# Robot vacuum and mop with laser mapping

**Who and why**
- For a consumer brand that sells to flats and small houses and has the robot made under contract.
- Owners want hard floors and short carpet vacuumed, and hard floors wiped, in one unattended run.

**Volume and cost**
- 60,000 a year.
- Factory cost under USD 80, without the dock.

**Size and mass**
- Passes and turns round in a 370 mm gap (bending bristles don't count).
- Goes under furniture 105 mm off the floor.
- 3.5 kg at most, dry.

**Performance**
- 1.5 hours per charge on hard floor, at 24 W average from a 7.4 V supply.
- At least 0.25 m/s.
- At least 2,800 Pa at the fan, sealed.
- At least 350 ml of dust and 200 ml of water; 0.35 kg carried when full.
- Crosses 15 mm door sills.

**Behaviour**
- Stops at stairs, and when lifted.
- Senses a 5 N touch anywhere on its front half.

**Duty and care**
- 1,000 hours of cleaning, indoors, 5 to 35 °C, among dust, hair and its own water.
- Emptying, refilling, changing filter and cloth, and clearing hair from the main floor opening need no tools.

**Existing dock**
- Supplies 12 V, 1 A through two sprung contacts, 70 mm apart, 55 mm behind the robot's front.
- They reach contacts 8 to 12 mm above the floor.

**Standards**
- Laser class 1 (IEC 60825-1); battery to IEC 62133.

---

**Turning in a 370 mm gap**

The gap decides the outline. A square front would reach into corners. But two wheels with their gearboxes and a brush of useful width between them need about 280 mm, or 290 with walls, and front corners on a 185 mm radius then come only √(185² − 145²) = 115 mm ahead of the axle. Caster, battery, blower and main board need nearly 150 mm there. So the body is round, with the wheel axle on its diameter. The rear wall has a radius of 164 mm. The bumper's rubbing strake has 167.5 mm and stands 4 mm forward, so the robot turns in a circle of 2 × 171.5 = 343 mm. Two side brushes bring dirt in from the edges.

I want the bin, water tank and mop to leave as one unit. A bin lifted out through the top can't carry the mop, because the chassis floor lies between them. A bin that slides out backward can be the robot's underside at the tail, with the mop carrier on magnets below it.

That puts 0.35 kg about 105 mm behind the axle. I estimate the empty robot's centre of mass at 10 mm ahead of it, so full it moves to (3.0 × 10 − 0.35 × 105) / 3.35 = 2 mm behind. The battery and blower therefore go in front. Moving the 115 g blower from 60 mm ahead to 100 mm behind would cost another 0.115 × 160 / 3.35 = 5.5 mm. When full, the tail rests on the mop, or on two skids under the bin with the mop off. At rest the skids then carry 3.35 × 9.81 × 2 / 130 = 0.5 N.

**Air over the brush**

The roller is 38 mm across and 156 mm long, just behind the axle. Its chamber, motor and gearbox float together on trunnions 43.5 mm ahead of the roller, from 5 degrees up to 1.8 down. That is about 5 mm at the roller, enough to follow carpet. At 700 rpm, four strips strike the floor 47 times a second, or every 6.4 mm at 0.3 m/s. The rated 0.05 N m gives 0.05 / 0.019 = 2.6 N at the rim.

Dirt goes straight back into the bin through a 90 by 13 mm inlet. Clean air comes forward from the filter to the blower and leaves through the left grille. The ducts cross above the roller's housing: roof at 48 mm, exhaust to 58.5, intake from 59.5 to 70.2, shell from 70.5. With 3 mm glass on foam tape the top lies at 76 mm. The glass weighs 0.52 kg, which the mass limit allows.

A 52 mm impeller at 26,000 rpm has a tip speed of 71 m/s, and 1.2 × 71² × 0.53 gives about 3,200 Pa. A brushed fan would be cheaper, but 1,000 hours at 18,000 rpm is hard on brushes. This one motor is brushless, on ball bearings.

The scanner must see over the body, so it makes a turret whose top is 95 mm above the floor. Cost decides its type: a triangulating module serves room distances, and time-of-flight would pay for range that a flat doesn't need. Its cap stands on four posts 2.6 mm wide, each hiding about 6 degrees from the laser and, at another angle, as much from the camera. The cap is fixed; under it a belt at 5:1 turns the scanner's head at 300 rpm.

**Wheels that reach down**

The underside is 10 mm up. A 15 mm sill just ahead of the wheels lifts the body 5 mm there, and fixed wheels would spin in the air. Each wheel therefore hangs on an arm pivoted 62 mm ahead, which drops 25 degrees, or nearly 27 mm. A spring pulls 14.5 N on a 35.5 mm lever, so the tyre gets 14.5 × 35.5 / 62 = 8.3 N. The robot's weight exceeds that and keeps both arms on their upper stops on flat floor.

Full, each wheel carries up to 3.35 × 9.81 / 2 = 16.4 N. Carpet at a fifth of the weight needs 6.6 N of thrust. The rated 0.2 N m per wheel gives 2 × 0.2 / 0.033 = 12 N. On a 15 mm edge, a wheel of 33 mm radius needs about 16.4 × 0.033 × sin 57° = 0.45 N m, against a peak of 0.6. It also needs a grip of tan 57° = 1.5 times the load, more than plain rubber gives, so the lugs must hook the edge.

The gearbox arm stands outboard of the wheel, and its bronze bush reaches into the hub, so that the bush's middle is 6 mm from the tyre's. Three spur stages give 64:1, so a 6,500 rpm motor drives the wheel at 87 rpm under load, 0.3 m/s. At peak torque the last mesh carries 600 / 16.8 = 36 N. On 6.1 mm of face at module 0.8, with a form factor of 0.3, that is 24 MPa in the 12-tooth pinion, and acetal yields at about 60. The rated torque gives 8 MPa, against some 20 for long life.

The cost limit keeps all gear motors brushed. All five use the same moulded 10-tooth pinion, and both wheel modules share their gears. The side brushes get 40:1 and 0.03 N m, or 0.4 N at a 78 mm bristle tip.

For sills, the caster's fork is a bowl that slides up the edge and leaves its roller a 3 mm step. The mop carrier has a 30 degree front, hooked over the bottom cover's edge so that it can't be pulled down.

**Touches, edges and lifting**

The bumper floats 4 mm on two guides. Two sprung levers hold it forward and free light barriers once their tips have gone back 1.5 mm, which takes about 1.3 mm of bumper travel. The springs then push about 1.9 N on 16 mm, and the curved bumper bears on the tips 24 mm from the pivots, so each tip takes 1.9 × 16 / 24 = 1.3 N. At full speed the robot can't stop within the remaining 2.7 mm, so two chassis ribs take the blow.

Four infrared sensors watch for edges. The side pair looks down 75 mm ahead of the axle, just inside the tyres' outer edges. The front pair is only 13 mm ahead of the caster's axle, so the caster may cross an edge before the wheels stop. An arm that has dropped 21 degrees, about 22 mm, meets a microswitch that stops the drives in the last 3 mm, so a sill isn't taken for lifting.

**Moulds, wiring and order of building**

At 60,000 a year moulding suits nearly everything rigid. Large shells, ducts and deck are ABS with 0.6 degrees of draft; walls are 1.3 mm in the ducts and mostly 1.8 to 2.6 elsewhere. Gearboxes are glass-filled nylon for stiff centre distances, gears acetal, and the bin polycarbonate so that the dust shows. To hold tool cost down, slides are kept to pieces with side openings, such as the grilles, the bumper's windows, the bin's inlet and hinge, and the turret's view. Gaskets are die-cut foam. Where the bin meets the brush housing and the intake duct they are 4 mm thick. They are squeezed by a little over 1 mm with the bin pushed home, and by somewhat less once it settles back on its latch.

I buy motors, blower, scanner, pump, filter, sensors, and a two-by-two 18650 pack with protection and thermistor.

The caster goes into the chassis from below and is clipped; levers, side drives, blower, ducts, board and scanner go in from above. Upside down, the wheel modules and deck lie in open seats, and the bottom cover shuts them in. Upright again, the springs are hooked and every lead is plugged into the open board. The top shell goes on after that, screwed from below. Leads have slack at the arms and deck, and loops at the shell and the pack. The bin's pump is fed through sprung pins. The battery has its own screwed door.

**Against the brief**

- Turning in 370 mm: met, 343 mm. Under 105 mm: met, 95 mm.
- 3.5 kg: met at an estimated 3.0 kg, to be weighed.
- 1.5 hours: met when new, to be tested as the pack ages. Cells of 2.45 Ah would give 7.4 V × 4.9 Ah / 24 W = 1.51 hours, with no reserve for ageing. The blower takes 16 W of that; carpet loads the roller and wheels more and will shorten the run. So the pack has 3.2 Ah cells of the same size, which cost more and charge for longer: 7.4 × 6.4 / 24 = 1.97 hours, or 1.58 with a fifth of the charge lost. The 1,000 hours take over 500 such charges, and whether the cells lose no more than that by then is to be tested; if they lose more, the buyer must be asked to allow a change of pack.
- 0.25 m/s: met, 0.3. 2,800 Pa: met by the fan's rating of 3,200.
- Dust and water: about 410 and 235 ml by estimate, to be measured. The 0.35 kg is carried, with the tail resting as described.
- 15 mm sills: torque suffices; grip to be tested, and if the tyres' 1.5 mm lugs slip off the edge they must be deeper.
- Stairs: to be tested, with the front sensors' short lead as the weak spot: a stop from 0.3 m/s within 13 mm takes 0.3² / (2 × 0.013) = 3.5 m/s², before any delay. The real stopping distance has to be worked out before release; if it is longer, the front pair must move forward or the caster back. Lifting: to be tested.
- 5 N touch: about 2.5 N from the springs at the middle; flanks and friction to be tested. The turret has no touch switch, so wedging there goes unfelt: a miss, since its face is part of the front half. Its cap must give on springs and trip a switch below 5 N; the play this needs round the scanner's head has to be worked out.
- 1,000 hours: to be tested, brushed motors and plain bearings above all; the motors' brush life at these loads must first be had from their maker. Temperature, dust and water: to be tested.
- Care without tools: met for bin, filter, cloth, filler and roller. Side brushes need a screwdriver.
- Dock: met at nominal sizes, by 20 by 18 mm plates at 70 mm centres, 55.5 mm behind the front. With the mop off and the bin full, the tail sinks onto its skids, 130 mm behind the axle, and the plates rise. Plates on the flat underside, 9.6 mm up, and skids 3.8 mm up would give 9.6 + 116 × 3.8 / 130 = 13 mm. So the bottom cover steps down 1.1 mm under the plates, with a bevel over which the dock's contacts slide, and the skids reach down to 3.4 mm, 0.4 mm clear of the mop cloth: that gives 8.5 mm with the mop on, and 8.5 + 116 × 3.4 / 130 = 11.5 mm with it off. That leaves 0.5 mm at either limit, against which the tolerances of cover, caster and skids have yet to be added up.
- Laser and battery standards: to be tested; the scanner is bought as class 1.
- USD 80: not costed, so open until parts, moulds and assembly are priced. Brushed drives, the shared pinion, the triangulating scanner, and moulds without slides where nothing opens sideways, serve it.

The model that follows doesn't have the turret's sprung cap yet. That alters moulds, so I hold the model's release until the cap is drawn and the stopping distance worked out.

design.py (build123d, millimetres) builds the pieces and their assembly, and ends with product, the parts list, where each made piece names the folder of its shop programs. Its other words: bodies: what moves as one, the first standing still; joins: how the copies of a body hold; joints: a tree, each at 0 in the pose drawn; after: joints that move first; stops: copies that meet at the end of a range; couples: gears, screws, belts and cables; followers: pushed along until they touch; rolls: how it runs on the floor; springs: their two ends; cables: drawn only; order: each copy with the way it comes from, and how far; show: about six seconds of the product at work; comes_out: pulls right out; along: threaded on before the wire is fixed; limbs: a latch, tab or flap that bends as part of its piece; yearly: how many are made in a year; spec: the ratings, loads, sizes and flows of such a product; turn: leaves its place by turning; drives: what moves each axis; tools: tool points with their payload. Part 1 of 5:

FILE: design.py
"""Round LiDAR vacuuming and mopping robot. z is up, +y forward, +x its right side."""

from math import acos, atan2, cos, degrees, hypot, pi, radians, sin, sqrt, tan

from build123d import *


SIDES = (1, -1)  # right, left
DRAFT = 0.6
SLOPE = tan(radians(DRAFT))
SHUT_DRAFT = 4  # of notches in which the mould's halves shut on each other
WALL = 2
COVE, SMALL_COVE, ROOT = 1, 0.8, 0.5  # radii in the inside corners of walls and of thin walls, and at the roots of ribs and bosses
BEVEL = 0.5  # of an edge that stands beside such a corner
PLATE = 2.5  # the three large plates: bottom cover, chassis floor, top shell
FAR = 200  # beyond the robot

# Heights
UNDER_Z = 10
FLOOR_Z = 27  # underside of the chassis, and the seam under the grilles
FLOOR_TOP = FLOOR_Z + PLATE
SHELL_TOP = 73
ROOF_Z = SHELL_TOP - PLATE
PANEL_T, TAPE_T, PANEL_PLAY = 3, 0.5, 1  # the glass floats on foam tape, with room round it for heat
TOP_Z = SHELL_TOP + PANEL_T
CHINE_Z = 23.5  # where the wall turns in toward the underside

# Outside
BODY_R = 164
PANEL_R = 154.5
LIP_R, LIP_Z = 158.6, 73  # foot of the bevel round the panel
RIDGE_Z = 76.8
SKIRT_Y, SKIRT_T = -21, 2.6
BAND_Z = 69  # lower edge of the band over the bin
GRILLE_FROM, GRILLE_TO = 12, 44.5  # degrees behind the cross axis
GRILLE_Z, GRILLE_PITCH, GRILLE_ROWS, GROOVE_H, GROOVE_DEPTH = 32.5, 8.2, 5, 6, 0.6
VENT_FROM, VENT_STEP, VENT_COUNT, VENT_SIDE = 13.7, 1.5, 21, 3.4
VENTS_OPEN, ROWS_OPEN = range(3, 19), range(1, 4)
KEY_Y, KEY_W, KEY_L, KEY_PITCH, KEY_ROCK = 102, 22, 52, 29, 1.9
KEY_BOSS_X, KEY_BOARD_Z, BOARD_T = 19, 62.4, 1.6
KEY_SWITCHES, TACT_H, TACT_TRAVEL, KEY_GAP = [(0, KEY_Y + s * KEY_PITCH / 2) for s in SIDES], 5, 0.3, 0.2
TURRET_Y, TURRET_TOP, CAP_R, CAP_Z = 11, 95, 34, 86
RING_R, RING_BORE, RING_Z, PILLAR_W = 36, 32, 76.3, 2.6
DISC_R, DISC_T = 32.2, 0.5

# Bumper
BUMPER_R, BUMPER_TRAVEL, BUMPER_END = 165.5, 4, -17  # the end is measured from its own centre
BUMPER_Z, BUMPER_NECK, BUMPER_T, BUMPER_LIP = 26.5, 74.6, 2.4, 160.4
BUMPER_YAW = 1.1  # a hit off centre or on a flank swings it about the far guide, and trips the near lever only
RUB_R, RUB_Z, RUB_END = 167.5, 42, 8  # the rubbing strake round its foot
BUMPER_SCREWS = [(162.2, a) for a in (28, 44, 60, 120, 136, 152)]
FRONT_WINDOW = (140, 16, 56)  # width, height, middle height
SIDE_WINDOW, SIDE_WINDOW_Y = (11, 30, 50), -3
PANE_FLANGE, PANE_RIM, END_DRAFT = 1.2, 1.5, 2.5
STRIP_R, GUIDE_X, GUIDE_Y, GUIDE_D = 155, 94, 114.5, 6
BUFFER_ANGLES, BUFFER_T = (55, 125), 2  # ribs on the chassis take a hit off the guides
LEVER_AT, LEVER_TIP_X, LEVER_Z, LEVER_H, LEVER_TAIL = (22, 143), 51, 31.5, 6, 22
LEVER_SPRING_X, LEVER_SPRING_Y = 38, (128, 145)
LEVER_SPRING = dict(wire=0.4, outer=4.6, active_coils=14, free_length=25)

# Screws for plastics: pilot, boss, clearance hole
PILOT, BOSS, CLEAR = 2.3, 6, 3.3
SMALL_PILOT, SMALL_BOSS, SMALL_CLEAR = 1.7, 4.8, 2.6
PIN, PIN_RUN, PIN_PRESS, ACETAL_PRESS = 2, 2.12, 1.98, 1.94
PIN_BOSS, PIN_PLAY, PIN_FLOOR, LEAD_IN = 4.4, 0.2, 1, 0.3  # gear pins are shut in between blind seats

# Chassis
CHASSIS_R, WING_R, WING_Y, RING_T = 158, 161.2, -25, 2.4
BAY_Y, BAY_X, BAY_FRONT_X, BAY_CORNER_Y, RAIL_X = -60, 110, 82, -90, 102.5
TUNNEL_X, TUNNEL_Y, TUNNEL_Z = 102.5, 22.5, 46  # room of the brush deck
TUNNEL_TOP = TUNNEL_Z + WALL
THROAT_GAP = (-52, 81)
MOTOR_HATCH = [(19, -41), (TUNNEL_X - 0.6, -41), (TUNNEL_X - 0.6, 12.5), (47, 12.5), (47, -8), (19, -8)]
WELL_X, WELL_Y, WELL_Z, WELL_OPEN_Y = 84.5, 68, 54, 32  # room of the wheel arm and its motor
WELL_TOP = WELL_Z + WALL
WELL_STEP = (120, 58.8)  # its front wall steps back round the side drop sensor
HOOD_X, HOOD_R = (104.5, 124.5), 35
PACK, PACK_AT, PAD_T, PAD_FITTED = (70, 38, 38), (46, 44), 2, 1.4
PACK_Z = UNDER_Z + PLATE + PAD_FITTED
PACK_ROOM = (PACK_AT[0] - 35.4, PACK_AT[0] + 35.4, TUNNEL_Y + WALL, PACK_AT[1] + 20)
SEAT_Z = 15  # where the bottom cover and the door meet their bosses
SHELL_POSTS = [(s * x, y) for x, y in ((121, -96), (75, 127)) for s in SIDES]
SHELL_SCREWS = SHELL_POSTS + [(s * 148, 10) for s in SIDES]
PIVOT_SCREW = (131, 71)  # takes the load on the posts under the wheel arm's pin
COVER_SCREWS = [(s * x, y) for x, y in ((118, -80), (68, 108), (92, 77), PIVOT_SCREW) for s in SIDES] + [(-40, 34), (0, 96)]
SHELL_PILOTS, DRIVER_HOLE = (SHELL_POSTS[2], SHELL_POSTS[1]), 7  # a round seat and a slot set the top shell
DOOR_SCREWS = [(PACK_AT[0] + s * 20, y) for y in (17.4, 71.2) for s in SIDES]
BOARD_Z, BOARD_SCREWS = 47, [(-52, 112), (52, 112), (62, 88), (10, 84), (0, 141)]
SPEAKER_AT, SWITCH_AT, ANTENNA_AT = (131, -57), (-122, -56), (-46, 132)
SWITCH_Z, SWITCH_WELL = UNDER_Z + 4, (18, 14)  # the main switch is sunk, so that a sill can't work its rocker
CLIFF, CLIFF_NOSE = (18, 8), (14, 5)
FRONT_CLIFFS = [(s * 56, 133, s * -23) for s in SIDES]
SIDE_CLIFFS = [(s * 121, 75.2, s * -80) for s in SIDES]  # ahead of the tyres' outer edges, so that a wheel that runs along a stair stays on the floor
CLIFF_PLACES = FRONT_CLIFFS + SIDE_CLIFFS
CHARGE_X, CHARGE_Y, CHARGE_W, CHARGE_T, CHARGE_TAB, CHARGE_SPAN, CHARGE_FOLD = 35, 116, 20, 0.4, 5, 21.2, 3.2
CHARGE_Z = UNDER_Z - 1.1  # the bottom cover steps down to it, so that the dock reaches the plates with the mop on or off
COVER_R, COVER_RIM_Z, COVER_FLAT_R, COVER_TAIL_R, COVER_NOTCH_X = 158.5, 24.3, 150, 146, 78

# Motors and gears, as (module, teeth)
CAN_D, CAN_SCREWS, SHAFT_D, SHAFT_FLAT = 24.4, 17, 2, 0.5
FACE_370, FACE_310 = (6.4, 3), (6, 2)  # bearing boss and screw threads of the 370 can, and of the 300 and 310
LONG_CAN, SHORT_CAN, FLAT_CAN = 30.8, 18.7, 12.3
SHIFT, BACKLASH = 0.3, 0.08
PINION, PINION_L = (0.5, 10), 5
WHEEL_STAGES = [(PINION, (0.5, 50)), ((0.7, 12), (0.7, 44)), ((0.8, 12), (0.8, 42))]
ROLLER_STAGES = [(PINION, (0.5, 60)), ((0.8, 18), (0.8, 30))]
BRUSH_STAGES = [(PINION, (0.5, 76)), ((0.5, 10), (0.5, 53))]
GATE_GAP = 0.6  # a hub is screwed against its shaft's shoulder, so the gate's stub on the shaft's end stands free
CASE_T, HEAD_ROOM_R = 1.8, 3.1  # walls of the gear cases, and room for the head of an M3 screw


def toward(point, distance, angle):
    return point[0] + distance * cos(radians(angle)), point[1] + distance * sin(radians(angle))


def centres(stage):
    return stage[0][0] * (stage[0][1] + stage[1][1]) / 2


def gear_room(gear):
    return gear[0] * (gear[1] / 2 + 1) + 0.4


def swung(point, about, angle):
    u, v = point[0] - about[0], point[1] - about[1]
    return toward(about, hypot(u, v), degrees(atan2(v, u)) + angle)


# Wheel modules, as (y, z)
WHEEL_X, WHEEL_R, WHEEL_W, RIM_R, LUGS = 115, 33, 16, 29, 20
TYRE_TURN, TYRE_KEY, BEAD_H, BEAD_W = 90 / LUGS, (1.6, 2), 0.8, 3
ARM_X, ARM_W, ARM_DROP = 124, 16, 25
AXLE = (0, WHEEL_R)
SECOND_GEAR = toward(AXLE, centres(WHEEL_STAGES[2]), 0)
FIRST_GEAR = toward(SECOND_GEAR, centres(WHEEL_STAGES[1]), 0)
WHEEL_MOTOR_ANGLE = 76
WHEEL_MOTOR = toward(FIRST_GEAR, centres(WHEEL_STAGES[0]), WHEEL_MOTOR_ANGLE)
PIVOT, PIVOT_D, PIVOT_RIBS, RIB_T = (62, 29), 4, (121.8, 136.1), 3
PIVOT_X, PIVOT_L = 121, 16
ARM_SCREWS = [(34.5, 18.6), (30, 50.6), (-20.6, 33)]
BUSH, BUSH_SHOULDER = (8, 12, 8), 1
BUSH_END = BUSH_SHOULDER - BUSH[2]
AXLE_SQUARE, AXLE_SHOULDER, AXLE_END = 5.6, BUSH_END - 0.3, -13.2
SPRING_X, SPRING_Z, SPRING_POST_Y, PEG_D = 129.8, 64.5, -20, 3.4
WHEEL_SPRING = dict(wire=0.8, outer=6, active_coils=60, free_length=58, initial_tension=3)  # free length inside the hooks; 14.5 N as hooked: 8 N at the tyre
DROP_SWITCH, DROP_SWITCH_AT = (5.8, 12.8, 6.5), (144.4, 34.8, 63.4)  # it stands upright, its lever forward
HORN_PEG, HORN_PEG_D, HORN_PEG_X = (53, 67.3), 3.6, 144.9  # it meets the lever at 21 degrees of drop: only a wheel that hangs free trips it

# Brush deck, as (y, z)
ROLLER, ROLLER_R, CORE_R, CORE_BORE, CORE_X = (-26, 19), 19, 10, 5.5, (-77, 79)
CHAMBER_R, CHAMBER_X, DECK_X, DECK_RIM_Z, DECK_HALF = 20.5, 83, 85.5, 7, 24.3
DECK_PIVOT, DECK_RIB_X, DECK_RISE, DECK_FALL = (17.5, 29), 87.7, 5, 1.8
THROAT, THROAT_Y = (45, 19, 35), -58  # half width, floor, roof
ROLLER_TRAIN_ANGLE, ROLLER_CASE_W, ROLLER_PIN_W = 52, 14, 4.8
ROLLER_GEAR = toward(ROLLER, centres(ROLLER_STAGES[1]), ROLLER_TRAIN_ANGLE)
ROLLER_MOTOR = toward(ROLLER_GEAR, centres(ROLLER_STAGES[0]), ROLLER_TRAIN_ANGLE)
ROLLER_EARS = [(-44, 36), (-0.8, 13.5)]
ROLLER_CASE_SCREWS = [toward(ROLLER, 15.3, 190), toward(ROLLER_GEAR, 18.3, -20), toward(ROLLER_GEAR, 18.3, 118)]
HOOK_X, HOOK_Z, HOOK_W, GUARD_T, BLOCK = 62, 18, 8, 2.2, 12
DRIVE_SQUARE, BEARING_X = 5, -CHAMBER_X - 0.2  # inboard face of the idle bearing

# Side brushes
BRUSH_AT, BRUSH_R, BRUSH_ANGLE, TUFT_W = (104, 93), 78, -16.5, 18
BRUSH_CASE_ANGLE, BRUSH_CASE_H = 165, 11.2
BRUSH_GEAR = (centres(BRUSH_STAGES[1]), 0)
BRUSH_MOTOR = (BRUSH_GEAR[0] - centres(BRUSH_STAGES[0]), 0)
BRUSH_CASE_SCREWS = [toward(BRUSH_GEAR, 22.8, 60), toward(BRUSH_GEAR, 22.8, -60), (-20.7, 0)]
BRUSH_SQUARE, BRUSH_Z, BRUSH_HUB_R, BRUSH_TUBE_Z, BRUSH_SHAFT_Z = 4.2, 6, 10.5, 18, 11

# Caster
CASTER_Y, CASTER_TRAIL, CASTER_R, CASTER_W, FORK_R, FORK_Z, FORK_TOP = 125, 5, 9, 14, 18, 11.5, 23.5
BOWL_FOOT, BOWL_TOP = (7, 3), 20  # the bowl slides up a sill's edge and leaves the roller a step of 3
STEM_D, STEM_TOP, CLIP_D, CLIP_T = 4, 38, 3.2, 0.6

# Blower, ducts and LiDAR module
BLOWER_AT, BLOWER_R, BLOWER_Z, BLOWER_TOP, EYE_R = (-45, 60), 33, 46, 58.1, 13
BLOWER_FEET, FOOT_Z, GROMMET_H = [toward((0, 0), 39, a) for a in (20, 112, 310)], 38.5, 4.5
NOZZLE_X, NOZZLE_Y, DUCT_T = (-78, -45.5), 27, 1.3
EXHAUST_Z, INLET_Z, MOUTH_X, MOUTH_Z = (TUNNEL_TOP, 58.5), (59.5, 70.2), 41.5, (61, 66.7)
EXHAUST_PLAN = [(NOZZLE_X[0], 25.5), (NOZZLE_X[0], -2), (-100, -33), (-112, -42), (-147, -54), (-132, -84), (-100, -70), (-80, -54), (NOZZLE_X[1], -10), (NOZZLE_X[1], 25.5)]
INLET_PLAN = [(-61, 68), (-90, 20), (-90, -12), (-70, -42), (-MOUTH_X, -54), (-MOUTH_X, THROAT_Y), (MOUTH_X, THROAT_Y), (MOUTH_X, -49), (0, -38), (-30, -26), (-47.5, -2), (-47.5, 25), (-31, 50)]
EXHAUST_SCREWS, INLET_SCREWS = [(-95.5, -19), (-134, -44)], [(-94.5, 8), (46, -52)]
LIDAR_Z, LIDAR_EAR_R, LIDAR_EAR_Z, LUG_T, HEAD_R, HEAD_TOP, BEAM_Z = 61.5, 41, 66, 1.8, 30.8, 91, 81
LIDAR_SCREWS = [toward((0, TURRET_Y), LIDAR_EAR_R, a) for a in range(0, 360, 90)]
BELT_Z, BELT_D, BELT_R, PULLEY_R, BELT_SPAN, BELT_ANGLE = 64.7, 1.5, 25, 5, 50, -45
LIDAR_MOTOR = toward((0, TURRET_Y), BELT_SPAN, BELT_ANGLE)

# Bin
BIN_Z, BIN_SEAM, BIN_TOP, BIN_PLAY = 12, 49, 68.5, 0.6
BIN_GASKET_T, INLET_SILL, INLET_LINTEL = 4, 22.5, 35.5  # the inlet stays within its gasket while the deck floats
BIN_POST_X, BIN_POST_Y = 64, -145.5
LATCH_W, LATCH_Z, LATCH_TRAVEL, LATCH_FOOT = 31, (42.5, 63.5), 3, 33
LATCH_ROOM_X, LATCH_ROOM_Y, LATCH_Y = 18, -151, -160.6
LATCH_SPRING_Y, LATCH_SPRING_Z = -154.6, (25, 41)
LATCH_SPRING = dict(wire=0.45, outer=4.6, active_coils=11, free_length=22)
KEEPER_PLAY = 0.15  # of the catch behind its keeper; the gaskets push the bin back by this and the latch's own play
GRIP_X, GRIP_Z, GRIP_DEPTH = 42, 27.5, 3  # step for the fingers under the latch
RAMP_Y, RAMP_RISE, NOSE_CHAMFER = (-93, -82), 3.5, 2.2  # lead-ins of the steps that ride on the rails, and of the front edge
BIN_FRONT = BAY_Y - BIN_PLAY
SHAFT_X, SHAFT_Y, LEDGE_Z, LEDGE_W = 57, -114, 50.5, 3.5  # the opening through which it is emptied
LID_HINGE, TRUNNION_D, TRUNNION_X, LID_OPEN = (-64.4, 55), 3, 60.2, 100
LID_Z, LID_T, LID_PLAY, LID_SEAL_T = 51.9, 1.6, 0.4, 2
CATCH_Y, CATCH_T, CATCH_X, CATCH_Z, CATCH_BARB, CATCH_BEND = -117.4, 1.1, 6, 62.6, 0.9, 7
THUMB_X, THUMB_Y = 10, -127
SPONGE_T, FILTER_T, FILTER_PLAY, FILTER_SEAL, PLEATS, FILTER_TAB = 2, 8, 1.5, (2, 4), 40, (1.4, 20, 10)
SUMP, SUMP_Z, TANK_T, TANK_Y, FILLER_AT, FILLER_D = (66.5, 99, -128, -69), 29, 1.6, -157.5, (-88, -104), 12
BELLY_R, BELLY_Z = 152, 38.5
PLUG_Z, PLUG_TAB, PLUG_VENT = BIN_TOP - 0.8, 10, 0.6
PUMP_AT, PUMP_ROOM_R, PUMP_SCREWS, CONTACT_X = (85, -83), 146.5, [(71, -73), (72, -117)], 73
DRIP_Y, DRIP_Z, DRIP_X, DRIP_HOLE = -88, 16.2, (-57, -19, 19, 57), 0.6
TUBE_X, TUBE_D, TUBE_WALL, TUBE_FLAT, GROOVE_W, HOSE_D, HOSE_BORE, HOSE_X = (-68, 71.5), 3, 0.3, 4, 6, 4.5, 2.8, (66.5, 78.7)
SKID_X, SKID_T, SKID = 32, 2, [(-104, BIN_Z), (-124, 3.4), (-130, 3.4), (-135, BIN_Z)]  # the tail's rest while the mop is off
MOP_R, MOP_X, CLOTH_T, MOP_PEGS, MOP_PEG_D = 142, 98, 3, [(-48, -116), (48, -116)], (8.8, 11)  # unequal, so that it goes on one way
MOP_RAMP, MOP_NOSE_Z, MOP_TONGUE = 30, 11.5, (56, 76, BAY_Y + 2.4)
HOOK_TAPE, HOOK_SEAT, HOOK_TAPES = (50, 8, 1), 0.6, [(-58, -80), (0, -80), (58, -80), (0, -133)]
MAGNET_D, MAGNET_T, MAGNET_Z, REED_AT, REED_MAGNET = 6, 2, BIN_Z + 3, (70, -103), (70, -107)


# ---------------------------------------------------------------- sketches and drafted features


def disc(r, *places):
    with BuildSketch() as sketch:
        with Locations(*(places or [(0, 0)])):
            Circle(r)
    return sketch.sketch


def rect(x0, x1, y0, y1, r=0):
    with BuildSketch() as sketch:
        with Locations(((x0 + x1) / 2, (y0 + y1) / 2)):
            RectangleRounded(abs(x1 - x0), abs(y1 - y0), r) if r else Rectangle(abs(x1 - x0), abs(y1 - y0))
    return sketch.sketch


def box(w, h, at=(0, 0), angle=0, r=0):
    return Pos(*at) * Rot(0, 0, angle) * rect(-w / 2, w / 2, -h / 2, h / 2, r)


def pair(x0, x1, y0, y1, r=0):
    """A rectangle and its mirror image on the left."""
    return [rect(s * x0, s * x1, y0, y1, r) for s in SIDES]


def slot(a, b, width):
    with BuildSketch() as sketch:
        with Locations(((a[0] + b[0]) / 2, (a[1] + b[1]) / 2)):
            SlotCenterToCenter(hypot(b[0] - a[0], b[1] - a[1]), width, rotation=degrees(atan2(b[1] - a[1], b[0] - a[0])))
    return sketch.sketch


def poly(points, grow=0):
    area = sum(a[0] * b[1] - a[1] * b[0] for a, b in zip(points, points[1:] + points[:1]))
    with BuildSketch() as sketch:
        Polygon(*(points if area > 0 else points[::-1]), align=None)
        if grow:
            offset(amount=grow, kind=Kind.INTERSECTION)
    return sketch.sketch


def filled(sketch):
    """The sketch without its holes."""
    with BuildSketch() as outline:
        make_face(sketch.face().outer_wire().edges())
    return outline.sketch


def prism(sketch, z0, z1, draft=DRAFT, true_at=None):
    """The sketch drawn from z0 to z1, narrowing that way by the draft; it has its size at z0 or at true_at."""
    neutral = Plane((0, 0, z0 if true_at is None else true_at), z_dir=(0, 0, 1 if z1 > z0 else -1))
    solids = []
    for face in (f for part in (sketch if isinstance(sketch, list) else [sketch]) for f in part.faces()):
        solid = Solid.extrude(Pos(0, 0, z0) * face, (0, 0, z1 - z0))
        solids.append(solid.draft([f for f in solid.faces() if abs(f.normal_at().Z) < 0.5], neutral, draft) if draft else solid)
    return solids


def pad(*feature, **more):
    add(prism(*feature, **more))


def pocket(*feature, **more):
    add(prism(*feature, **more), mode=Mode.SUBTRACT)


def holes(d, places, z0, z1):
    pocket(disc(d / 2, *places), z0, z1, 0)


def bore(d, places, z0, z1):
    """Drafted holes that open toward z0 and are d across at z1."""
    pocket(disc(d / 2, *places), z0, z1, true_at=z1)


def pilots(places, z0, z1):
    """Holes for small screws that enter at z1, cored wider from z0 beyond their reach."""
    end = z1 - 5.5
    bore(SMALL_PILOT, places, z1, end)
    bore(SMALL_PILOT + 0.4, places, z0, end)


def bosses(d, places, z0, z1):
    """Round bosses that stand on z0 and are d across at their free end."""
    pad(disc(d / 2, *places), z0, z1, true_at=z1)


def posts(places, z0, z1, boss=BOSS, pilot=PILOT):
    """Screw posts on a plate whose underside is z0; tall ones are cored from below."""
    bosses(boss, places, z0 + 1, z1)
    pocket(disc(pilot / 2 + 0.05, *places), z1, z1 - 11 if z1 - z0 > 14 else z0)
    if z1 - z0 > 14:
        bore(pilot + 0.8, places, z0, z1 - 11)


def turned(profile):
    """A solid of revolution about z, from (radius, height) corners."""
    return Solid.revolve(Plane.XZ * poly(profile).face(), 360, Axis.Z)


def lead_ins(d, places, z, way, size=LEAD_IN):
    """Chamfers at the mouths of holes that run from z that way."""
    add([Solid.make_cone(d / 2 + size, d / 2 - 0.1, size + 0.1, Plane((*at, z), z_dir=(0, 0, way))) for at in places], mode=Mode.SUBTRACT)


def inside_corners(part):
    """Edges along which two faces meet in a sharp inside corner."""
    sides = {}
    for face in part.faces():
        for edge in face.edges():
            sides.setdefault(edge, []).append((face, edge))
    corners = ShapeList()
    for (face, edge), (other, _) in (both for both in sides.values() if len(both) == 2):
        if face.normal_at(edge @ 0.5).cross(other.normal_at(edge @ 0.5)).dot(edge % 0.5) < -0.5:
            corners.append(edge)
    return corners


def level(edges, *heights):
    """The edges that lie flat at one of these heights."""
    return ShapeList(edge for edge in edges for z in heights if all(abs((edge @ t).Z - z) < 1e-3 for t in (0, 0.5, 1)))


def along_x(sketch, x0, x1, draft=0):
    """A sketch in (y, z), drawn along x."""
    return [Plane.YZ * solid for solid in prism(sketch, x0, x1, draft)]


def along_y(sketch, y0, y1, draft=0):
    """A sketch in (x, z), drawn along y."""
    return [Plane.XZ * solid for solid in prism(sketch, -y0, -y1, draft)]


def common(a, *others):
    with BuildPart() as shape:
        add(a)
        for other in others:
            add(other, mode=Mode.INTERSECT)
    return shape.part


def bay(grow=0, half=BAY_X):
    """Plan of the bin's bay, open to the rear."""
    corner = BAY_Y + (BAY_CORNER_Y - BAY_Y) * (half - BAY_FRONT_X) / (BAY_X - BAY_FRONT_X)
    right = [(BAY_FRONT_X, BAY_Y), (half, corner), (half, -FAR)]
    return poly(right + [(-x, y) for x, y in right[::-1]], grow)


def brush_point(side, point):
    """A point of the side brush's gear case, on the chassis."""
    x, y = swung((BRUSH_AT[0] + point[0], BRUSH_AT[1] + point[1]), BRUSH_AT, BRUSH_CASE_ANGLE)
    return side * x, y


BRUSH_SCREWS = [brush_point(s, p) for s in SIDES for p in BRUSH_CASE_SCREWS]
BLOWER_SCREWS = [(BLOWER_AT[0] + x, BLOWER_AT[1] + y) for x, y in BLOWER_FEET]
LEVER_POSTS = [(s * LEVER_AT[0], LEVER_AT[1]) for s in SIDES]
BARRIER_Y = LEVER_AT[1] - LEVER_TAIL + 2
BARRIER_X = LEVER_AT[0] + 1.5  # the flag shuts the beam at rest and frees it when the lever's tip has gone back 1.5
BARRIER_SCREWS = [(s * BARRIER_X, BARRIER_Y - 7) for s in SIDES]
CONTACT_SCREW = (CONTACT_X, BAY_Y + 8.5)
PACK_LEAD, PACK_SOCKET_H, CHARGE_LEAD = (66, 55), 4, (-17, 94)
VH_HOLE, XH_HOLE, PH_HOLE = (16, 13), (10, 8), (10, 6)  # they pass the plugs JST VHR-3N, XHP-2 and PHR-3
WALL_SENSOR = (152, BUMPER_TRAVEL + SIDE_WINDOW_Y)  # its back; it looks out through the right side window


# ---------------------------------------------------------------- chassis and covers


def hood(grow):
    """The arch over both wheels."""
    r = HOOD_R + grow
    with BuildSketch() as arch:
        with BuildLine():
            ThreePointArc((r - 0.1, WHEEL_R + 2), (0, WHEEL_R + r), (0.1 - r, WHEEL_R + 2))
            Polyline((0.1 - r, WHEEL_R + 2), (-r - 0.3, FLOOR_Z), (r + 0.3, FLOOR_Z), (r - 0.1, WHEEL_R + 2))
        make_face()
    return [common(along_x(arch.sketch, -FAR, FAR), side) for side in prism(pair(HOOD_X[0] - grow, HOOD_X[1] + grow, -50, 50), FLOOR_Z, TOP_Z)]


def well(side, grow):
    """Plan of the room for a wheel arm and its motor."""
    corners = [(WELL_X, TUNNEL_Y + WALL), (ARM_X - 1, TUNNEL_Y + WALL), (ARM_X - 1, WING_Y), (FAR, WING_Y), (FAR, WELL_Y), (WELL_STEP[0], WELL_Y), WELL_STEP, (WELL_X, WELL_STEP[1])]
    return poly([(side * x, y) for x, y in corners], grow) & disc(CHASSIS_R if grow else CHASSIS_R - RING_T)


def pin_slot(centre, d):
    """A seat for a pin, open downward, with a lead-in."""
    y, z = centre
    return disc(d / 2, centre) + poly([(y - d / 2, z), (y - d / 2 - 0.25, FLOOR_Z - 1), (y + d / 2 + 0.25, FLOOR_Z - 1), (y + d / 2, z)])


def cliff_frames():
    """They grip the drop sensors; those at the sides are open toward the wheel arm's pivot and the brush drive's boss."""
    frame = box(CLIFF[0] + 3, CLIFF[1] + 3) - box(CLIFF[0] + 0.2, CLIFF[1] - 0.06)
    opened = [frame - [rect(s * 3, s * FAR, -3, FAR), rect(-s * 7, -s * FAR, 1, FAR)] for s in SIDES]
    return [Pos(x, y) * Rot(0, 0, a) * plan for (x, y, a), plan in zip(CLIFF_PLACES, [frame, frame] + opened)]


def cliff_lead_holes():
    """Those at the sides stand forward, clear of the wheel well's wall."""
    return [box(*PH_HOLE, (x, y + ahead), a, 1) for places, ahead in ((FRONT_CLIFFS, 0), (SIDE_CLIFFS, 1.5)) for x, y, a in places]


def make_chassis():
    plan = disc(CHASSIS_R) + (disc(WING_R) & rect(-FAR, FAR, -FAR, WING_Y))
    x0, x1, y0, y1 = PACK_ROOM
    (switch_x, switch_y, switch_z), (switch_w, switch_l, switch_h) = DROP_SWITCH_AT, DROP_SWITCH
    with BuildPart() as chassis:
        # floor, front wall and the walls of the bin's bay
        pad(plan - bay(0, RAIL_X), FLOOR_Z, FLOOR_TOP)
        pad((disc(CHASSIS_R) - disc(CHASSIS_R - RING_T)) & rect(-FAR, FAR, WING_Y, FAR), FLOOR_Z, ROOF_Z)
        pad((bay(RING_T) - bay()) & plan, FLOOR_Z, ROOF_Z)
        # housings over the brush deck, the battery and the wheels
        pad(rect(-TUNNEL_X - WALL, TUNNEL_X + WALL, BAY_Y, TUNNEL_Y + WALL), FLOOR_Z, TUNNEL_TOP)
        pad(rect(x0 - WALL, x1 + WALL, y0 - WALL, y1 + WALL), FLOOR_Z, PACK_Z + PACK[2] + WALL)
        pad([well(s, WALL) for s in SIDES], FLOOR_Z, WELL_TOP)
        add(hood(WALL))
        fillet(inside_corners(chassis.part), COVE)
        pad(rect(x0 - WALL, x1 + WALL, y0 - WALL, y1 + WALL) - rect(*PACK_ROOM), FLOOR_Z, UNDER_Z + PLATE + 0.3)
        pocket(rect(-TUNNEL_X, TUNNEL_X, BAY_Y + WALL, TUNNEL_Y), FLOOR_Z, TUNNEL_Z)
        pocket(rect(*PACK_ROOM), FLOOR_Z, PACK_Z + PACK[2])
        pocket([well(s, 0) for s in SIDES], FLOOR_Z, WELL_Z)
        add(hood(0), mode=Mode.SUBTRACT)
        pocket([well(s, 0) & (rect(s * 70, s * (ARM_X + ARM_W + 0.4), WELL_OPEN_Y, FAR) + rect(s * 70, s * (HORN_PEG_X + 1.8), switch_y + 1.3, FAR)) for s in SIDES], FLOOR_Z, WELL_TOP + COVE)
        fillet(inside_corners(chassis.part).filter_by(GeomType.PARABOLA, reverse=True), COVE)
        pocket(rect(*THROAT_GAP, BAY_Y - 2, BAY_Y + 5), FLOOR_Z, TUNNEL_Z, SHUT_DRAFT)
        rail_end = -sqrt(WING_R**2 - RAIL_X**2)  # the rails begin with a ramp
        add(along_x(poly([(rail_end - 0.5, FLOOR_Z + 0.7), (rail_end + 6, FLOOR_TOP + 0.1), (rail_end - 0.5, FLOOR_TOP + 0.1)]), 0.2 - BAY_X, BAY_X - 0.2), mode=Mode.SUBTRACT)
        pad([Rot(0, 0, a) * rect(CHASSIS_R - WALL, bumper_inside_r(FLOOR_Z) - 0.05, -BUFFER_T / 2, BUFFER_T / 2) for a in BUFFER_ANGLES], FLOOR_Z, ROOF_Z - 0.5)
        # the roof is open over the roller motor and under the LiDAR motor
        pocket(poly(MOTOR_HATCH), TUNNEL_Z - COVE, TUNNEL_TOP + COVE, 0)
        # notches for the inlet duct and the bumper levers
        pocket(rect(-MOUTH_X - 4.5, MOUTH_X + 4.5, BAY_Y - 2, BAY_Y + 4), ROOF_Z, INLET_Z[0] - 3)
        pocket(pair(LEVER_SPRING_X - 8, LEVER_TIP_X + 12, 138, 170), ROOF_Z, LEVER_Z - 1)
        # notch and backrest of the wall sensor
        pocket(rect(WALL_SENSOR[0], FAR, WALL_SENSOR[1] - 6, WALL_SENSOR[1] + 6), ROOF_Z, WELL_TOP)
        pad(rect(WALL_SENSOR[0] - 1.4, WALL_SENSOR[0], WALL_SENSOR[1] - 4.5, WALL_SENSOR[1] + 3.5), WELL_TOP, WELL_TOP + 3, 0)
        # seats of the wheel arms' pins, shut at both ends, and of the deck's trunnions
        pad([r for x, out in zip(PIVOT_RIBS, (-1, 1)) for r in pair(x - out * RIB_T / 2, x + out * 2.3, PIVOT[0] - 3.5, WELL_Y + 1)], WELL_TOP, FLOOR_Z, true_at=FLOOR_Z)
        pad(pair(DECK_RIB_X - RIB_T / 2, DECK_RIB_X + RIB_T / 2, DECK_PIVOT[0] - 4, TUNNEL_Y + 1), TUNNEL_Z + 1, FLOOR_Z, true_at=FLOOR_Z)
        for s in SIDES:
            add(along_x(pin_slot(PIVOT, PIVOT_D + 0.2), s * (PIVOT_X - PIN_PLAY), s * (PIVOT_X + PIVOT_L + PIN_PLAY))
                + along_x(pin_slot(DECK_PIVOT, PIVOT_D + 0.2), s * (DECK_RIB_X - 3), s * (DECK_RIB_X + 3)), mode=Mode.SUBTRACT)
        # posts of the wheel springs, cradles of the drop switches
        bosses(PEG_D, [(s * SPRING_X, SPRING_POST_Y) for s in SIDES], WELL_TOP, ROOF_Z - 0.3)
        pad(pair(SPRING_X - 0.9, SPRING_X + 0.9, WING_Y - 1.4, SPRING_POST_Y), WELL_TOP, SPRING_Z - 0.6)  # gusset, and seat of the hook
        cheek, back, seat = switch_w / 2, switch_y - switch_h, switch_z - switch_l / 2
        pad(pair(switch_x - cheek - 1.1, switch_x + cheek + 1.3, back - 1.5, WELL_OPEN_Y - 0.2) + pair(switch_x - cheek + 0.5, switch_x + cheek + 1.3, back, switch_y), WELL_TOP, seat + 3, 0)
        pad(pair(switch_x - cheek - 0.6, switch_x - 1.9, switch_y, switch_y + 1.1) + pair(switch_x + 1.9, switch_x + cheek + 1.3, switch_y, switch_y + 1.1), WELL_TOP, seat + 0.8, 0)
        pocket(pair(switch_x - cheek + 0.03, switch_x + cheek - 0.03, back, switch_y) + pair(switch_x - 1.2, switch_x + 1.2, back - 1.5, back), seat + 3, seat, 0)
        # hollow posts under the top shell's bosses
        bosses(10.4, SHELL_POSTS, FLOOR_TOP, WELL_TOP)
        pocket(disc(3.4, *SHELL_POSTS), FLOOR_Z, WELL_Z, true_at=WELL_Z)
        holes(CLEAR, SHELL_SCREWS, WELL_Z, WELL_TOP)
        fixed, free = SHELL_PILOTS
        line = degrees(atan2(fixed[1] - free[1], fixed[0] - free[0]))
        pad(disc(5, *SHELL_PILOTS), WELL_TOP, WELL_TOP + 2, 0)
        pocket([disc(BOSS / 2 + 0.1, fixed), slot(toward(free, 0.5, line), toward(free, -0.5, line), BOSS + 0.2)], WELL_TOP + 2, WELL_TOP, 12, true_at=WELL_TOP)
        # posts of the main board, blower, LiDAR, ducts, levers and pump contacts
        posts(BOARD_SCREWS, FLOOR_Z, BOARD_Z)
        posts(BLOWER_SCREWS, FLOOR_Z, FOOT_Z)
        posts([p for p in LIDAR_SCREWS if p[1] > TUNNEL_Y], FLOOR_Z, LIDAR_Z)
        posts([p for p in LIDAR_SCREWS if p[1] < TUNNEL_Y], TUNNEL_Z, LIDAR_Z)
        posts(INLET_SCREWS, TUNNEL_Z, INLET_Z[1] - DUCT_T, SMALL_BOSS, SMALL_PILOT)
        posts(EXHAUST_SCREWS[:1], TUNNEL_Z, EXHAUST_Z[1] - DUCT_T, SMALL_BOSS, SMALL_PILOT)
        posts(EXHAUST_SCREWS[1:], FLOOR_Z, EXHAUST_Z[1] - DUCT_T, SMALL_BOSS, SMALL_PILOT)
        posts([CONTACT_SCREW], TUNNEL_Z, TUNNEL_TOP + 4, SMALL_BOSS, SMALL_PILOT)
        pad(disc(4.5, *LEVER_POSTS), FLOOR_TOP, LEVER_Z, 0)
        posts(LEVER_POSTS, FLOOR_Z, LEVER_Z + LEVER_H + 0.3, 5.8)
        # cradles of the lever springs and the speaker
        for s in SIDES:
            x, y = s * LEVER_SPRING_X, LEVER_SPRING_Y[0]
            pad(rect(x - 4, x + 4, y - 1.6, y + 6) - rect(x - 2.5, x + 2.5, y, y + 7), FLOOR_TOP, LEVER_Z + 4.5)
        pad(disc(SPEAKER_D / 2 + 1.6, SPEAKER_AT) - disc(SPEAKER_D / 2 + 0.2, SPEAKER_AT), FLOOR_TOP, FLOOR_TOP + 2.5, 0)
        # caster socket
        bosses(8.4, [(0, CASTER_Y)], FLOOR_TOP, STEM_TOP)
        bosses(8.4, [(0, CASTER_Y)], FLOOR_Z, FORK_TOP)
        holes(STEM_D + 0.2, [(0, CASTER_Y)], FORK_TOP, STEM_TOP)
        # underneath: drop sensor pockets, bumper guides and screw bosses
        pad(cliff_frames(), FLOOR_Z, FLOOR_Z - 3, 0)
        pad(disc(GUIDE_D / 2, (GUIDE_X, GUIDE_Y), (-GUIDE_X, GUIDE_Y)) - disc(1.2, (GUIDE_X, GUIDE_Y), (-GUIDE_X, GUIDE_Y)), FLOOR_Z, FLOOR_Z - 3, 0)
        tall, short = DOOR_SCREWS[:2], COVER_SCREWS + DOOR_SCREWS[2:]
        bosses(BOSS, short, FLOOR_Z, SEAT_Z)
        bosses(BOSS, tall, TUNNEL_Z, SEAT_Z)
        pad([rect(x - 0.7, x + 0.7, y + 2.5, TUNNEL_Y + 1) for x, y in tall], TUNNEL_Z, SEAT_Z + 1, true_at=SEAT_Z)
        pocket(disc(PILOT / 2 + 0.05, *short, *tall), SEAT_Z, FLOOR_Z + 0.6)
        bore(PILOT + 0.8, tall, TUNNEL_TOP, FLOOR_Z + 0.6)
        bosses(SMALL_BOSS, BRUSH_SCREWS + BARRIER_SCREWS, FLOOR_Z, FLOOR_Z - 4.5)
        holes(SMALL_PILOT, BRUSH_SCREWS + BARRIER_SCREWS, FLOOR_Z - 4.5, FLOOR_TOP)
        # openings for the side brush shafts, the speaker and the leads
        pocket([disc(4.9, *[(s * BRUSH_AT[0], BRUSH_AT[1]) for s in SIDES]), disc(SPEAKER_D / 2 - 2, SPEAKER_AT), box(16, 10, SWITCH_AT, r=2),
                disc(PIN_BOSS / 2 + 0.15, *[brush_point(s, BRUSH_GEAR) for s in SIDES]), *cliff_lead_holes(), box(*XH_HOLE, CHARGE_LEAD, r=1)], FLOOR_Z, FLOOR_TOP, 0)
        pocket(box(*VH_HOLE, PACK_LEAD, r=1), PACK_Z + PACK[2], PACK_Z + PACK[2] + WALL, 0)
        fillet(level(inside_corners(chassis.part), FLOOR_Z, FLOOR_TOP, TUNNEL_TOP).filter_by(lambda edge: edge.is_closed and edge.radius < BOSS), ROOT)
    return chassis.part


def dish(rim_r, flat_r, chine_z, z0, z1, inset):
    """A shallow bowl: flat, then a slope up to the chine, then upright with its draft."""
    return turned([(0, z0), (flat_r - 0.4 * inset, z0), (rim_r - inset - (z1 - chine_z) * SLOPE, chine_z + 0.4 * inset), (rim_r - inset, z1), (0, z1)])


def cover_body(inset=0, z0=UNDER_Z):
    """The bottom cover as a solid: narrower in front, under the bumper."""
    step = SKIRT_Y - inset
    with BuildPart() as body:
        add(dish(COVER_R, COVER_FLAT_R, 19, z0, COVER_RIM_Z, inset))
        add(common(dish(BODY_R - 0.5, COVER_TAIL_R, CHINE_Z, z0, COVER_RIM_Z, inset), prism(rect(-FAR, FAR, -FAR, step), COVER_RIM_Z, 0)))
        pad(disc(BODY_R - 0.5 - inset) & rect(-FAR, FAR, -FAR, step), COVER_RIM_Z, FLOOR_Z, 0)
        pocket(bay(inset, RAIL_X), 0, COVER_RIM_Z, true_at=COVER_RIM_Z)
        pocket(bay(inset, RAIL_X), COVER_RIM_Z, FLOOR_Z, 0)
    return body.part


def screw_seats(places):
    """Raised seats that sink the heads of screws driven from below."""
    pad(disc(4.8, *places), UNDER_Z + PLATE, SEAT_Z, 0)
    holes(6.4, places, UNDER_Z, SEAT_Z - 2)
    holes(CLEAR, places, UNDER_Z, SEAT_Z)


def door_plan(grow=0):
    x0, x1, y0, y1 = PACK_ROOM
    ears = [slot(at, (at[0], PACK_AT[1]), 11 + 2 * grow) for at in DOOR_SCREWS]
    return rect(x0 - 1 - grow, x1 + 1 + grow, y0 - 1 - grow, y1 + 1 + grow, 2 + grow) + ears


def mop_ramp(y):
    """Height of the mop carrier's sloping front."""
    return MOP_NOSE_Z + (y - BAY_Y) * tan(radians(MOP_RAMP))


def cover_edge(y):
    """Height of the bottom cover's bevelled rear edge, under the mop carrier's tongues."""
    return mop_ramp(y) - 0.3


def cover_notch(grow=0):
    """All between the leaning ends of the bottom cover's rear wall."""
    return prism(rect(-COVER_NOTCH_X - grow, COVER_NOTCH_X + grow, -FAR, 0), FLOOR_Z, UNDER_Z, SHUT_DRAFT, true_at=UNDER_Z)


def make_bottom_cover():
    top = UNDER_Z + PLATE
    dropped = swung(FIRST_GEAR, PIVOT, ARM_DROP)
    arm_stop = dropped[0] + sqrt((gear_room(WHEEL_STAGES[0][1]) + CASE_T) ** 2 - (dropped[1] - top) ** 2)
    deck_stop = swung((BAY_Y + 4.5, THROAT[1] - CASE_T), DECK_PIVOT, DECK_FALL)[1]
    with BuildPart() as cover:
        add(cover_body())
        add(cover_body(WALL, top), mode=Mode.SUBTRACT)
        pad(box(SWITCH_WELL[0] + 2 * WALL, SWITCH_WELL[1] + 2 * WALL, SWITCH_AT, r=2 + WALL), top, SWITCH_Z + WALL)  # the rocker switch snaps into its roof
        pocket(box(*SWITCH_WELL, SWITCH_AT, r=2), UNDER_Z, SWITCH_Z, true_at=SWITCH_Z)
        fillet(level(inside_corners(cover.part), top, SWITCH_Z), COVE)
        screw_seats(COVER_SCREWS)
        add(cover_body(), mode=Mode.INTERSECT)
        pocket(rect(-FAR, FAR, SKIRT_Y - 3, SKIRT_Y + 1) & disc(COVER_R - WALL), FLOOR_Z, COVER_RIM_Z, 0)
        # the rear wall is open for the deck's throat, and the mop carrier's tongues hook over its edge
        edge = [(y, cover_edge(y)) for y in (BAY_Y - 0.5, BAY_Y + 2.5)]
        add(common(along_x(poly(edge + [(y, FLOOR_Z) for y, z in edge[::-1]]), -FAR, FAR), cover_notch()), mode=Mode.SUBTRACT)
        pad(rect(-COVER_NOTCH_X - 3, COVER_NOTCH_X + 3, BAY_Y + 2.7, BAY_Y + 4.5), top, deck_stop, 0)  # a rib, and the deck's lower stop
        # collar round the caster; posts that shut the pins into their seats
        pad(disc(FORK_R + 2.6, (0, CASTER_Y)), top, 20)
        pocket(disc(FORK_R + 1.1, (0, CASTER_Y)), 20, UNDER_Z)
        fillet(level(inside_corners(cover.part), top).filter_by(lambda edge: edge.is_closed), SMALL_COVE)
        for y, xs in ((PIVOT[0], PIVOT_RIBS), (DECK_PIVOT[0], [DECK_RIB_X])):
            pad([box(2, 7, (s * x, y)) for x in xs for s in SIDES], top - 1, FLOOR_Z - 0.1, true_at=FLOOR_Z)
        pad(pair(PIVOT_RIBS[0], PIVOT_RIBS[1], PIVOT[0] + 1.6, PIVOT[0] + 3.2), top - 1, COVER_RIM_Z - 1, true_at=FLOOR_Z)
        pad(pair(PIVOT_SCREW[0] - 4, PIVOT_SCREW[0] + 4, PIVOT[0] + 2, PIVOT_SCREW[1] - 3.6), top - 1, SEAT_Z, 0)
        # openings: wheels (the front edge stops the arm), deck, door, brushes, sensors, switch, speaker, plates
        wheels = [rect(s * HOOD_X[0], s * (ARM_X + ARM_W + 2.5), -36, 40) + rect(s * (ARM_X - 1), s * (ARM_X + ARM_W + 2.5), 0, arm_stop) for s in SIDES]
        brushes = disc(BRUSH_HUB_R + 1, *[(s * BRUSH_AT[0], BRUSH_AT[1]) for s in SIDES])
        pocket([wheels[0] + wheels[1] + rect(-DECK_X - 3, TUNNEL_X + 3, BAY_Y + 4.5, 4.5), brushes], top + 4, UNDER_Z, true_at=top)
        pocket(disc(DRIVER_HOLE / 2, *SHELL_SCREWS), COVER_RIM_Z, UNDER_Z, true_at=UNDER_Z)  # the top shell is screwed on last
        plates = [(s * CHARGE_X, CHARGE_Y) for s in SIDES]
        pad([box(CHARGE_W + 4, CHARGE_SPAN + 6, at) for at in plates], UNDER_Z, CHARGE_Z, 45)  # bevelled steps under the charging plates, hollow above
        pocket([box(CHARGE_W, CHARGE_SPAN + 2, at) for at in plates], top, CHARGE_Z + PLATE)
        pocket([door_plan(0.6),
                *[box(CLIFF_NOSE[0] + 0.6, CLIFF_NOSE[1] + 0.6, (x, y), a) for x, y, a in CLIFF_PLACES],
                *[box(2, 12, (SPEAKER_AT[0] - 10 + 4 * k, SPEAKER_AT[1] + 4)) for k in range(3)],
                *[box(CHARGE_TAB + 0.2, 1.2, (s * CHARGE_X, CHARGE_Y + k * (CHARGE_SPAN - CHARGE_T) / 2)) for s in SIDES for k in SIDES]], CHARGE_Z, top, 0)
        pocket(box(13.6, 8.6, SWITCH_AT), SWITCH_Z, SWITCH_Z + WALL, 0)
        for places, seat in ((FRONT_CLIFFS, CLIFF), (SIDE_CLIFFS, (CLIFF[0] + 4, CLIFF[1] + 3))):  # the drop sensors' seats; those at the sides run into the post and the screw's seat
            pad([box(*seat, (x, y), a) - box(CLIFF_NOSE[0] + 0.6, CLIFF_NOSE[1] + 0.6, (x, y), a) for x, y, a in places], top, top + 1, 0)
    return cover.part


def make_battery_door():
    x0, x1, y0, y1 = PACK_ROOM
    with BuildPart() as door:
        pad(door_plan(), UNDER_Z, UNDER_Z + PLATE)
        pad([rect(x0 + 1, x1 - 1, y, y + 1.5) for y in (y0 + 0.5, y1 - 2)], UNDER_Z + PLATE, UNDER_Z + PLATE + 3, 0)  # ribs along the cells
        screw_seats(DOOR_SCREWS)
        pocket(box(44, 24, PACK_AT, r=2), UNDER_Z, UNDER_Z + 0.3, 0)  # recess for the rating label
    return door.part


def key_plan(grow=0):
    return slot((0, KEY_Y - (KEY_L - KEY_W) / 2), (0, KEY_Y + (KEY_L - KEY_W) / 2), KEY_W + 2 * grow)


def skirt_face(inset):
    """All within the outer face of the rear wall, or within a face so far behind it."""
    return prism(disc(BODY_R - inset), ROOF_Z, FLOOR_Z - 2)[0]


def grille_y(angle):
    return -BODY_R * sin(radians(angle))


def grille(side):
    """What a grille takes out of the wall, along x: five grooves, and in them triangles, blind or open."""
    through = lambda sketch: along_x(sketch, side * 100, side * FAR)
    outside = lambda sketch, inset: [s for solid in through(sketch) for s in solid.cut(skirt_face(inset)).solids()]
    rows, half = [GRILLE_Z + k * GRILLE_PITCH for k in range(GRILLE_ROWS)], degrees(VENT_SIDE / 2 / BODY_R)
    blind, pierced = [], []
    for row, z in enumerate(rows):
        for k in range(VENT_COUNT - (row in (0, 1)) * (4 - 2 * row)):
            angle, h = VENT_FROM + k * VENT_STEP, VENT_SIDE * 0.45 * (1 if k % 2 else -1)
            vent = poly([(grille_y(angle - half), z - h), (grille_y(angle + half), z - h), (grille_y(angle), z + h)])
            (pierced if row in ROWS_OPEN and k in VENTS_OPEN else blind).append(vent)
    grooves = [rect(grille_y(GRILLE_FROM), grille_y(GRILLE_TO), z - GROOVE_H / 2, z + GROOVE_H / 2) for z in rows]
    return outside(grooves, GROOVE_DEPTH), outside(blind, GROOVE_DEPTH + 0.25) + through(pierced)

def make_top_shell():
    rear = rect(-FAR, FAR, -FAR, SKIRT_Y)
    wall = disc(BODY_R) - disc(BODY_R - SKIRT_T)
    key_bosses = [(s * KEY_BOSS_X, KEY_Y) for s in SIDES]
    lip = PANEL_R + PANEL_PLAY
    with BuildPart() as shell:
        # the plate, with a bevelled lip round the glass
        add(turned([(0, ROOF_Z), (LIP_R, ROOF_Z), (LIP_R, LIP_Z), (lip + 0.7, TOP_Z + 0.1), (lip + 0.1, TOP_Z + 0.1), (lip, SHELL_TOP - TAPE_T), (0, SHELL_TOP - TAPE_T)]))
        # the ridge, the band over the bin and the two side walls
        with BuildSketch(Plane.XZ) as ridge:
            Polygon((LIP_R - 1, ROOF_Z), (BODY_R, ROOF_Z), (BODY_R - 0.15, RIDGE_Z), (BODY_R - 2.3, RIDGE_Z), (LIP_R + 1.2, LIP_Z), (LIP_R - 1, LIP_Z), align=None)
            fillet(ridge.vertices().group_by(Axis.Y)[-1], 0.9)
        ring = revolve(axis=Axis.Z, mode=Mode.PRIVATE)
        add(common(ring, prism(rear, ROOF_Z, RIDGE_Z + 1, 5)))
        pad(wall & rear, ROOF_Z, BAND_Z)
        pad([wall & r for r in pair(BAY_X, FAR, -FAR, SKIRT_Y)], ROOF_Z, FLOOR_Z)
        for side in SIDES:
            for cuts in grille(side):
                add(cuts, mode=Mode.SUBTRACT)
        # inside: bosses, and runners over the bin
        bosses(BOSS, SHELL_SCREWS, ROOF_Z, WELL_TOP)
        pocket(disc(PILOT / 2 + 0.05, *SHELL_SCREWS), WELL_TOP, ROOF_Z + 0.5)
        bosses(SMALL_BOSS, key_bosses, ROOF_Z, KEY_BOARD_Z + BOARD_T)
        holes(SMALL_PILOT, key_bosses, KEY_BOARD_Z, ROOF_Z + 0.5)
        pad(pair(23, 24.4, -150, BAY_Y - 4) + pair(55, 56.4, -140, BAY_Y - 4) + pair(98, 99.4, -118, BAY_CORNER_Y), ROOF_Z, BAND_Z, 0)
        pad(rect(-9, 9, 1 - BODY_R, LATCH_Y - KEEPER_PLAY), ROOF_Z, BAND_Z, 0)  # the latch's keeper
        # ribs that keep the springs' hooks on their pegs and the wheel switches in their cradles
        pad(pair(ARM_X + 10.4, ARM_X + 11.8, PIVOT[0] - 19, PIVOT[0] + 3), ROOF_Z, SPRING_Z - 3.5)
        pad(pair(DROP_SWITCH_AT[0] - 0.7, DROP_SWITCH_AT[0] + 0.7, DROP_SWITCH_AT[1] - 6, DROP_SWITCH_AT[1] - 1), ROOF_Z, DROP_SWITCH_AT[2] + DROP_SWITCH[1] / 2 + 0.1, 0)
        pocket([disc(RING_R + 0.6, (0, TURRET_Y)), key_plan(0.3), disc(3, *INLET_SCREWS)], ROOF_Z, SHELL_TOP, 0)
    return shell.part


def make_top_panel():
    with BuildPart() as panel:
        pad(disc(PANEL_R) - disc(RING_R + PANEL_PLAY, (0, TURRET_Y)) - key_plan(PANEL_PLAY - 0.2), SHELL_TOP, TOP_Z, 0)
        chamfer(panel.edges().group_by(Axis.Z)[-1], 0.3)
    return panel.part


def make_panel_tape():
    with BuildPart() as tape:
        pad(disc(PANEL_R - 2) - disc(RING_R + 3, (0, TURRET_Y)) - box(KEY_W + 6, KEY_L + 6, (0, KEY_Y), r=8), 0, TAPE_T, 0)
    return tape.part


def make_key():
    rings = [(s * KEY_BOSS_X, KEY_Y) for s in SIDES]
    with BuildPart() as key:
        pad(key_plan(), ROOF_Z - 1.2, TOP_Z + 0.1)
        # it rocks on two torsion bars, which hang on the shell's bosses
        pad(rect(-KEY_BOSS_X, KEY_BOSS_X, KEY_Y - 0.9, KEY_Y + 0.9) + disc(4.2, *rings), ROOF_Z - 1.2, ROOF_Z, 0)
        bosses(8.2, rings, ROOF_Z - 1.2, KEY_BOARD_Z + BOARD_T)
        pocket(disc(SMALL_BOSS / 2 + 0.25, *rings), ROOF_Z, KEY_BOARD_Z)
        pocket(key_plan(-1.2), ROOF_Z - 1.2, TOP_Z - 1.2)
        bosses(2.2, KEY_SWITCHES, TOP_Z - 1.2, KEY_BOARD_Z + BOARD_T + TACT_H + KEY_GAP)
        bosses(1.8, [(s * 7.5, KEY_Y) for s in SIDES], TOP_Z - 1.2, KEY_BOARD_Z + BOARD_T + 0.1)  # feet that take a hard push off the bars
        fillet(level(inside_corners(key.part), TOP_Z - 1.2), ROOT)
    return key.part


def make_turret_cap():
    bore = RING_BORE - 0.2
    with BuildPart() as cap:
        add(turned([(bore, CAP_Z), (CAP_R, CAP_Z), (CAP_R - 0.1, TURRET_TOP - 1.2), (CAP_R - 1.2, TURRET_TOP), (DISC_R + 0.18, TURRET_TOP), (DISC_R + 0.15, TURRET_TOP - DISC_T),
                    (0, TURRET_TOP - DISC_T), (0, TURRET_TOP - PLATE), (bore - 0.1, TURRET_TOP - PLATE)]))
        add(turned([(RING_R - CASE_T, LIDAR_EAR_Z), (RING_R, LIDAR_EAR_Z), (RING_R - 0.1, RING_Z - 0.6), (RING_R - 1, RING_Z), (RING_BORE, RING_Z), (RING_BORE + 0.05, RING_Z - 2), (RING_R - CASE_T - 0.1, RING_Z - 2)]))
        fillet(level(inside_corners(cap.part), TURRET_TOP - PLATE, RING_Z - 2), COVE)
        pillars = [box(2 * RING_R, PILLAR_W) + box(PILLAR_W, 2 * RING_R)]
        add(common(prism(pillars, RING_Z, CAP_Z, 0), turned([(RING_BORE, RING_Z), (RING_R - 1.1, RING_Z), (CAP_R - 0.15, CAP_Z), (bore, CAP_Z)])))
        lugs = [toward((0, 0), LIDAR_EAR_R, a) for a in range(0, 360, 90)]
        pad([slot(toward((0, 0), RING_R - 2, a), at, 8) - disc(RING_R - 1) for a, at in zip(range(0, 360, 90), lugs)], LIDAR_EAR_Z, LIDAR_EAR_Z + LUG_T, 0)
        holes(CLEAR, lugs, LIDAR_EAR_Z, LIDAR_EAR_Z + LUG_T)
    return cap.part


def make_cap_disc():
    with BuildPart() as plate:
        pad(disc(DISC_R), 0, DISC_T, 0)
    return plate.part


def charging_plate(leg, fold):
    """A plate with two tabs that go through the bottom cover and are folded over it."""
    t, half = CHARGE_T, CHARGE_SPAN / 2
    with BuildPart() as plate:
        with BuildSketch(Plane.YZ):
            with BuildLine():
                right = [(half - t / 2, t / 2), (half - t / 2, leg)] + [(half - fold, leg)] * (fold > 0)
                FilletPolyline(*[(-y, z) for y, z in right[::-1]], *right, radius=1.5 * t)
            trace(line_width=t)
        extrude(amount=CHARGE_TAB / 2, both=True)
        pad(box(CHARGE_W, CHARGE_W - 2, r=2), 0, t, 0)
    return plate.part


def make_charging_plate():
    return charging_plate(PLATE + 1.5 * CHARGE_T, CHARGE_FOLD)


# ---------------------------------------------------------------- bumper, built round its own centre


def bumper_face(inset=0):
    """All within the bumper's outer face."""
    return prism(disc(BUMPER_R - inset), BUMPER_Z, BUMPER_NECK)[0]


def bumper_room(inset=0):
    """All within the bumper's inner face."""
    return bumper_face(BUMPER_T + inset)


def bumper_inside_r(z):
    return BUMPER_R - BUMPER_T - (z - BUMPER_Z) * SLOPE


def window_plan(window, grow=0, at=0):
    w, h, z = window
    return box(w + 2 * grow, h + 2 * grow, (at, z), r=min(w, h) / 2 + grow - 0.5)


def bumper_plan(inset=0):
    return rect(-FAR, FAR, BUMPER_END + inset, FAR)


def make_bumper():
    top = RIDGE_Z + 0.7
    screws = [toward((0, 0), *p) for p in BUMPER_SCREWS]
    with BuildPart() as bumper:
        with BuildSketch(Plane.XZ) as section:
            Polygon((BUMPER_R - BUMPER_T, BUMPER_Z), (BUMPER_R, BUMPER_Z), (BUMPER_R - (top - BUMPER_Z) * SLOPE, top), (BUMPER_R - 3.2, top), (BUMPER_LIP, BUMPER_NECK + 1),
                    (BUMPER_LIP, BUMPER_NECK), (bumper_inside_r(BUMPER_NECK), BUMPER_NECK), align=None)
            fillet(section.vertices().group_by(Axis.Y)[-1], 1.1)
        revolve(axis=Axis.Z)
        add(prism(bumper_plan(), BUMPER_Z, top + 1, END_DRAFT), mode=Mode.INTERSECT)
        strake = turned([(BUMPER_R - 1, BUMPER_Z), (RUB_R, BUMPER_Z), (RUB_R - 0.2, RUB_Z - 2), (BUMPER_R - 1, RUB_Z + 0.8)])
        add(common(strake, prism(rect(-FAR, FAR, RUB_END, FAR), BUMPER_Z, RUB_Z + 1, 5)))
        add(common(prism([slot(at, toward(at, 5, a), 5) for at, (r, a) in zip(screws, BUMPER_SCREWS)], BUMPER_NECK, BUMPER_Z), bumper_face(1)))
        pocket(disc(SMALL_PILOT / 2 + 0.03, *screws), BUMPER_Z, BUMPER_Z + 8)
        add(along_y(window_plan(FRONT_WINDOW), 100, FAR), mode=Mode.SUBTRACT)
        add(along_x(window_plan(SIDE_WINDOW, at=SIDE_WINDOW_Y), -FAR, FAR), mode=Mode.SUBTRACT)
    return bumper.part


def pane(tool):
    """An infrared-clear pane, flush outside, with a flange on the bumper's inner face."""
    with BuildPart() as window:
        add(common(tool(-0.1), bumper_face(0.1)))
        add(common(tool(PANE_RIM), bumper_room()))
        add(bumper_room(PANE_FLANGE), mode=Mode.SUBTRACT)
    return window.part


def make_front_window():
    return pane(lambda grow: along_y(window_plan(FRONT_WINDOW, grow), FAR, 100))


def make_side_window():
    return pane(lambda grow: along_x(window_plan(SIDE_WINDOW, grow), FAR, 100))
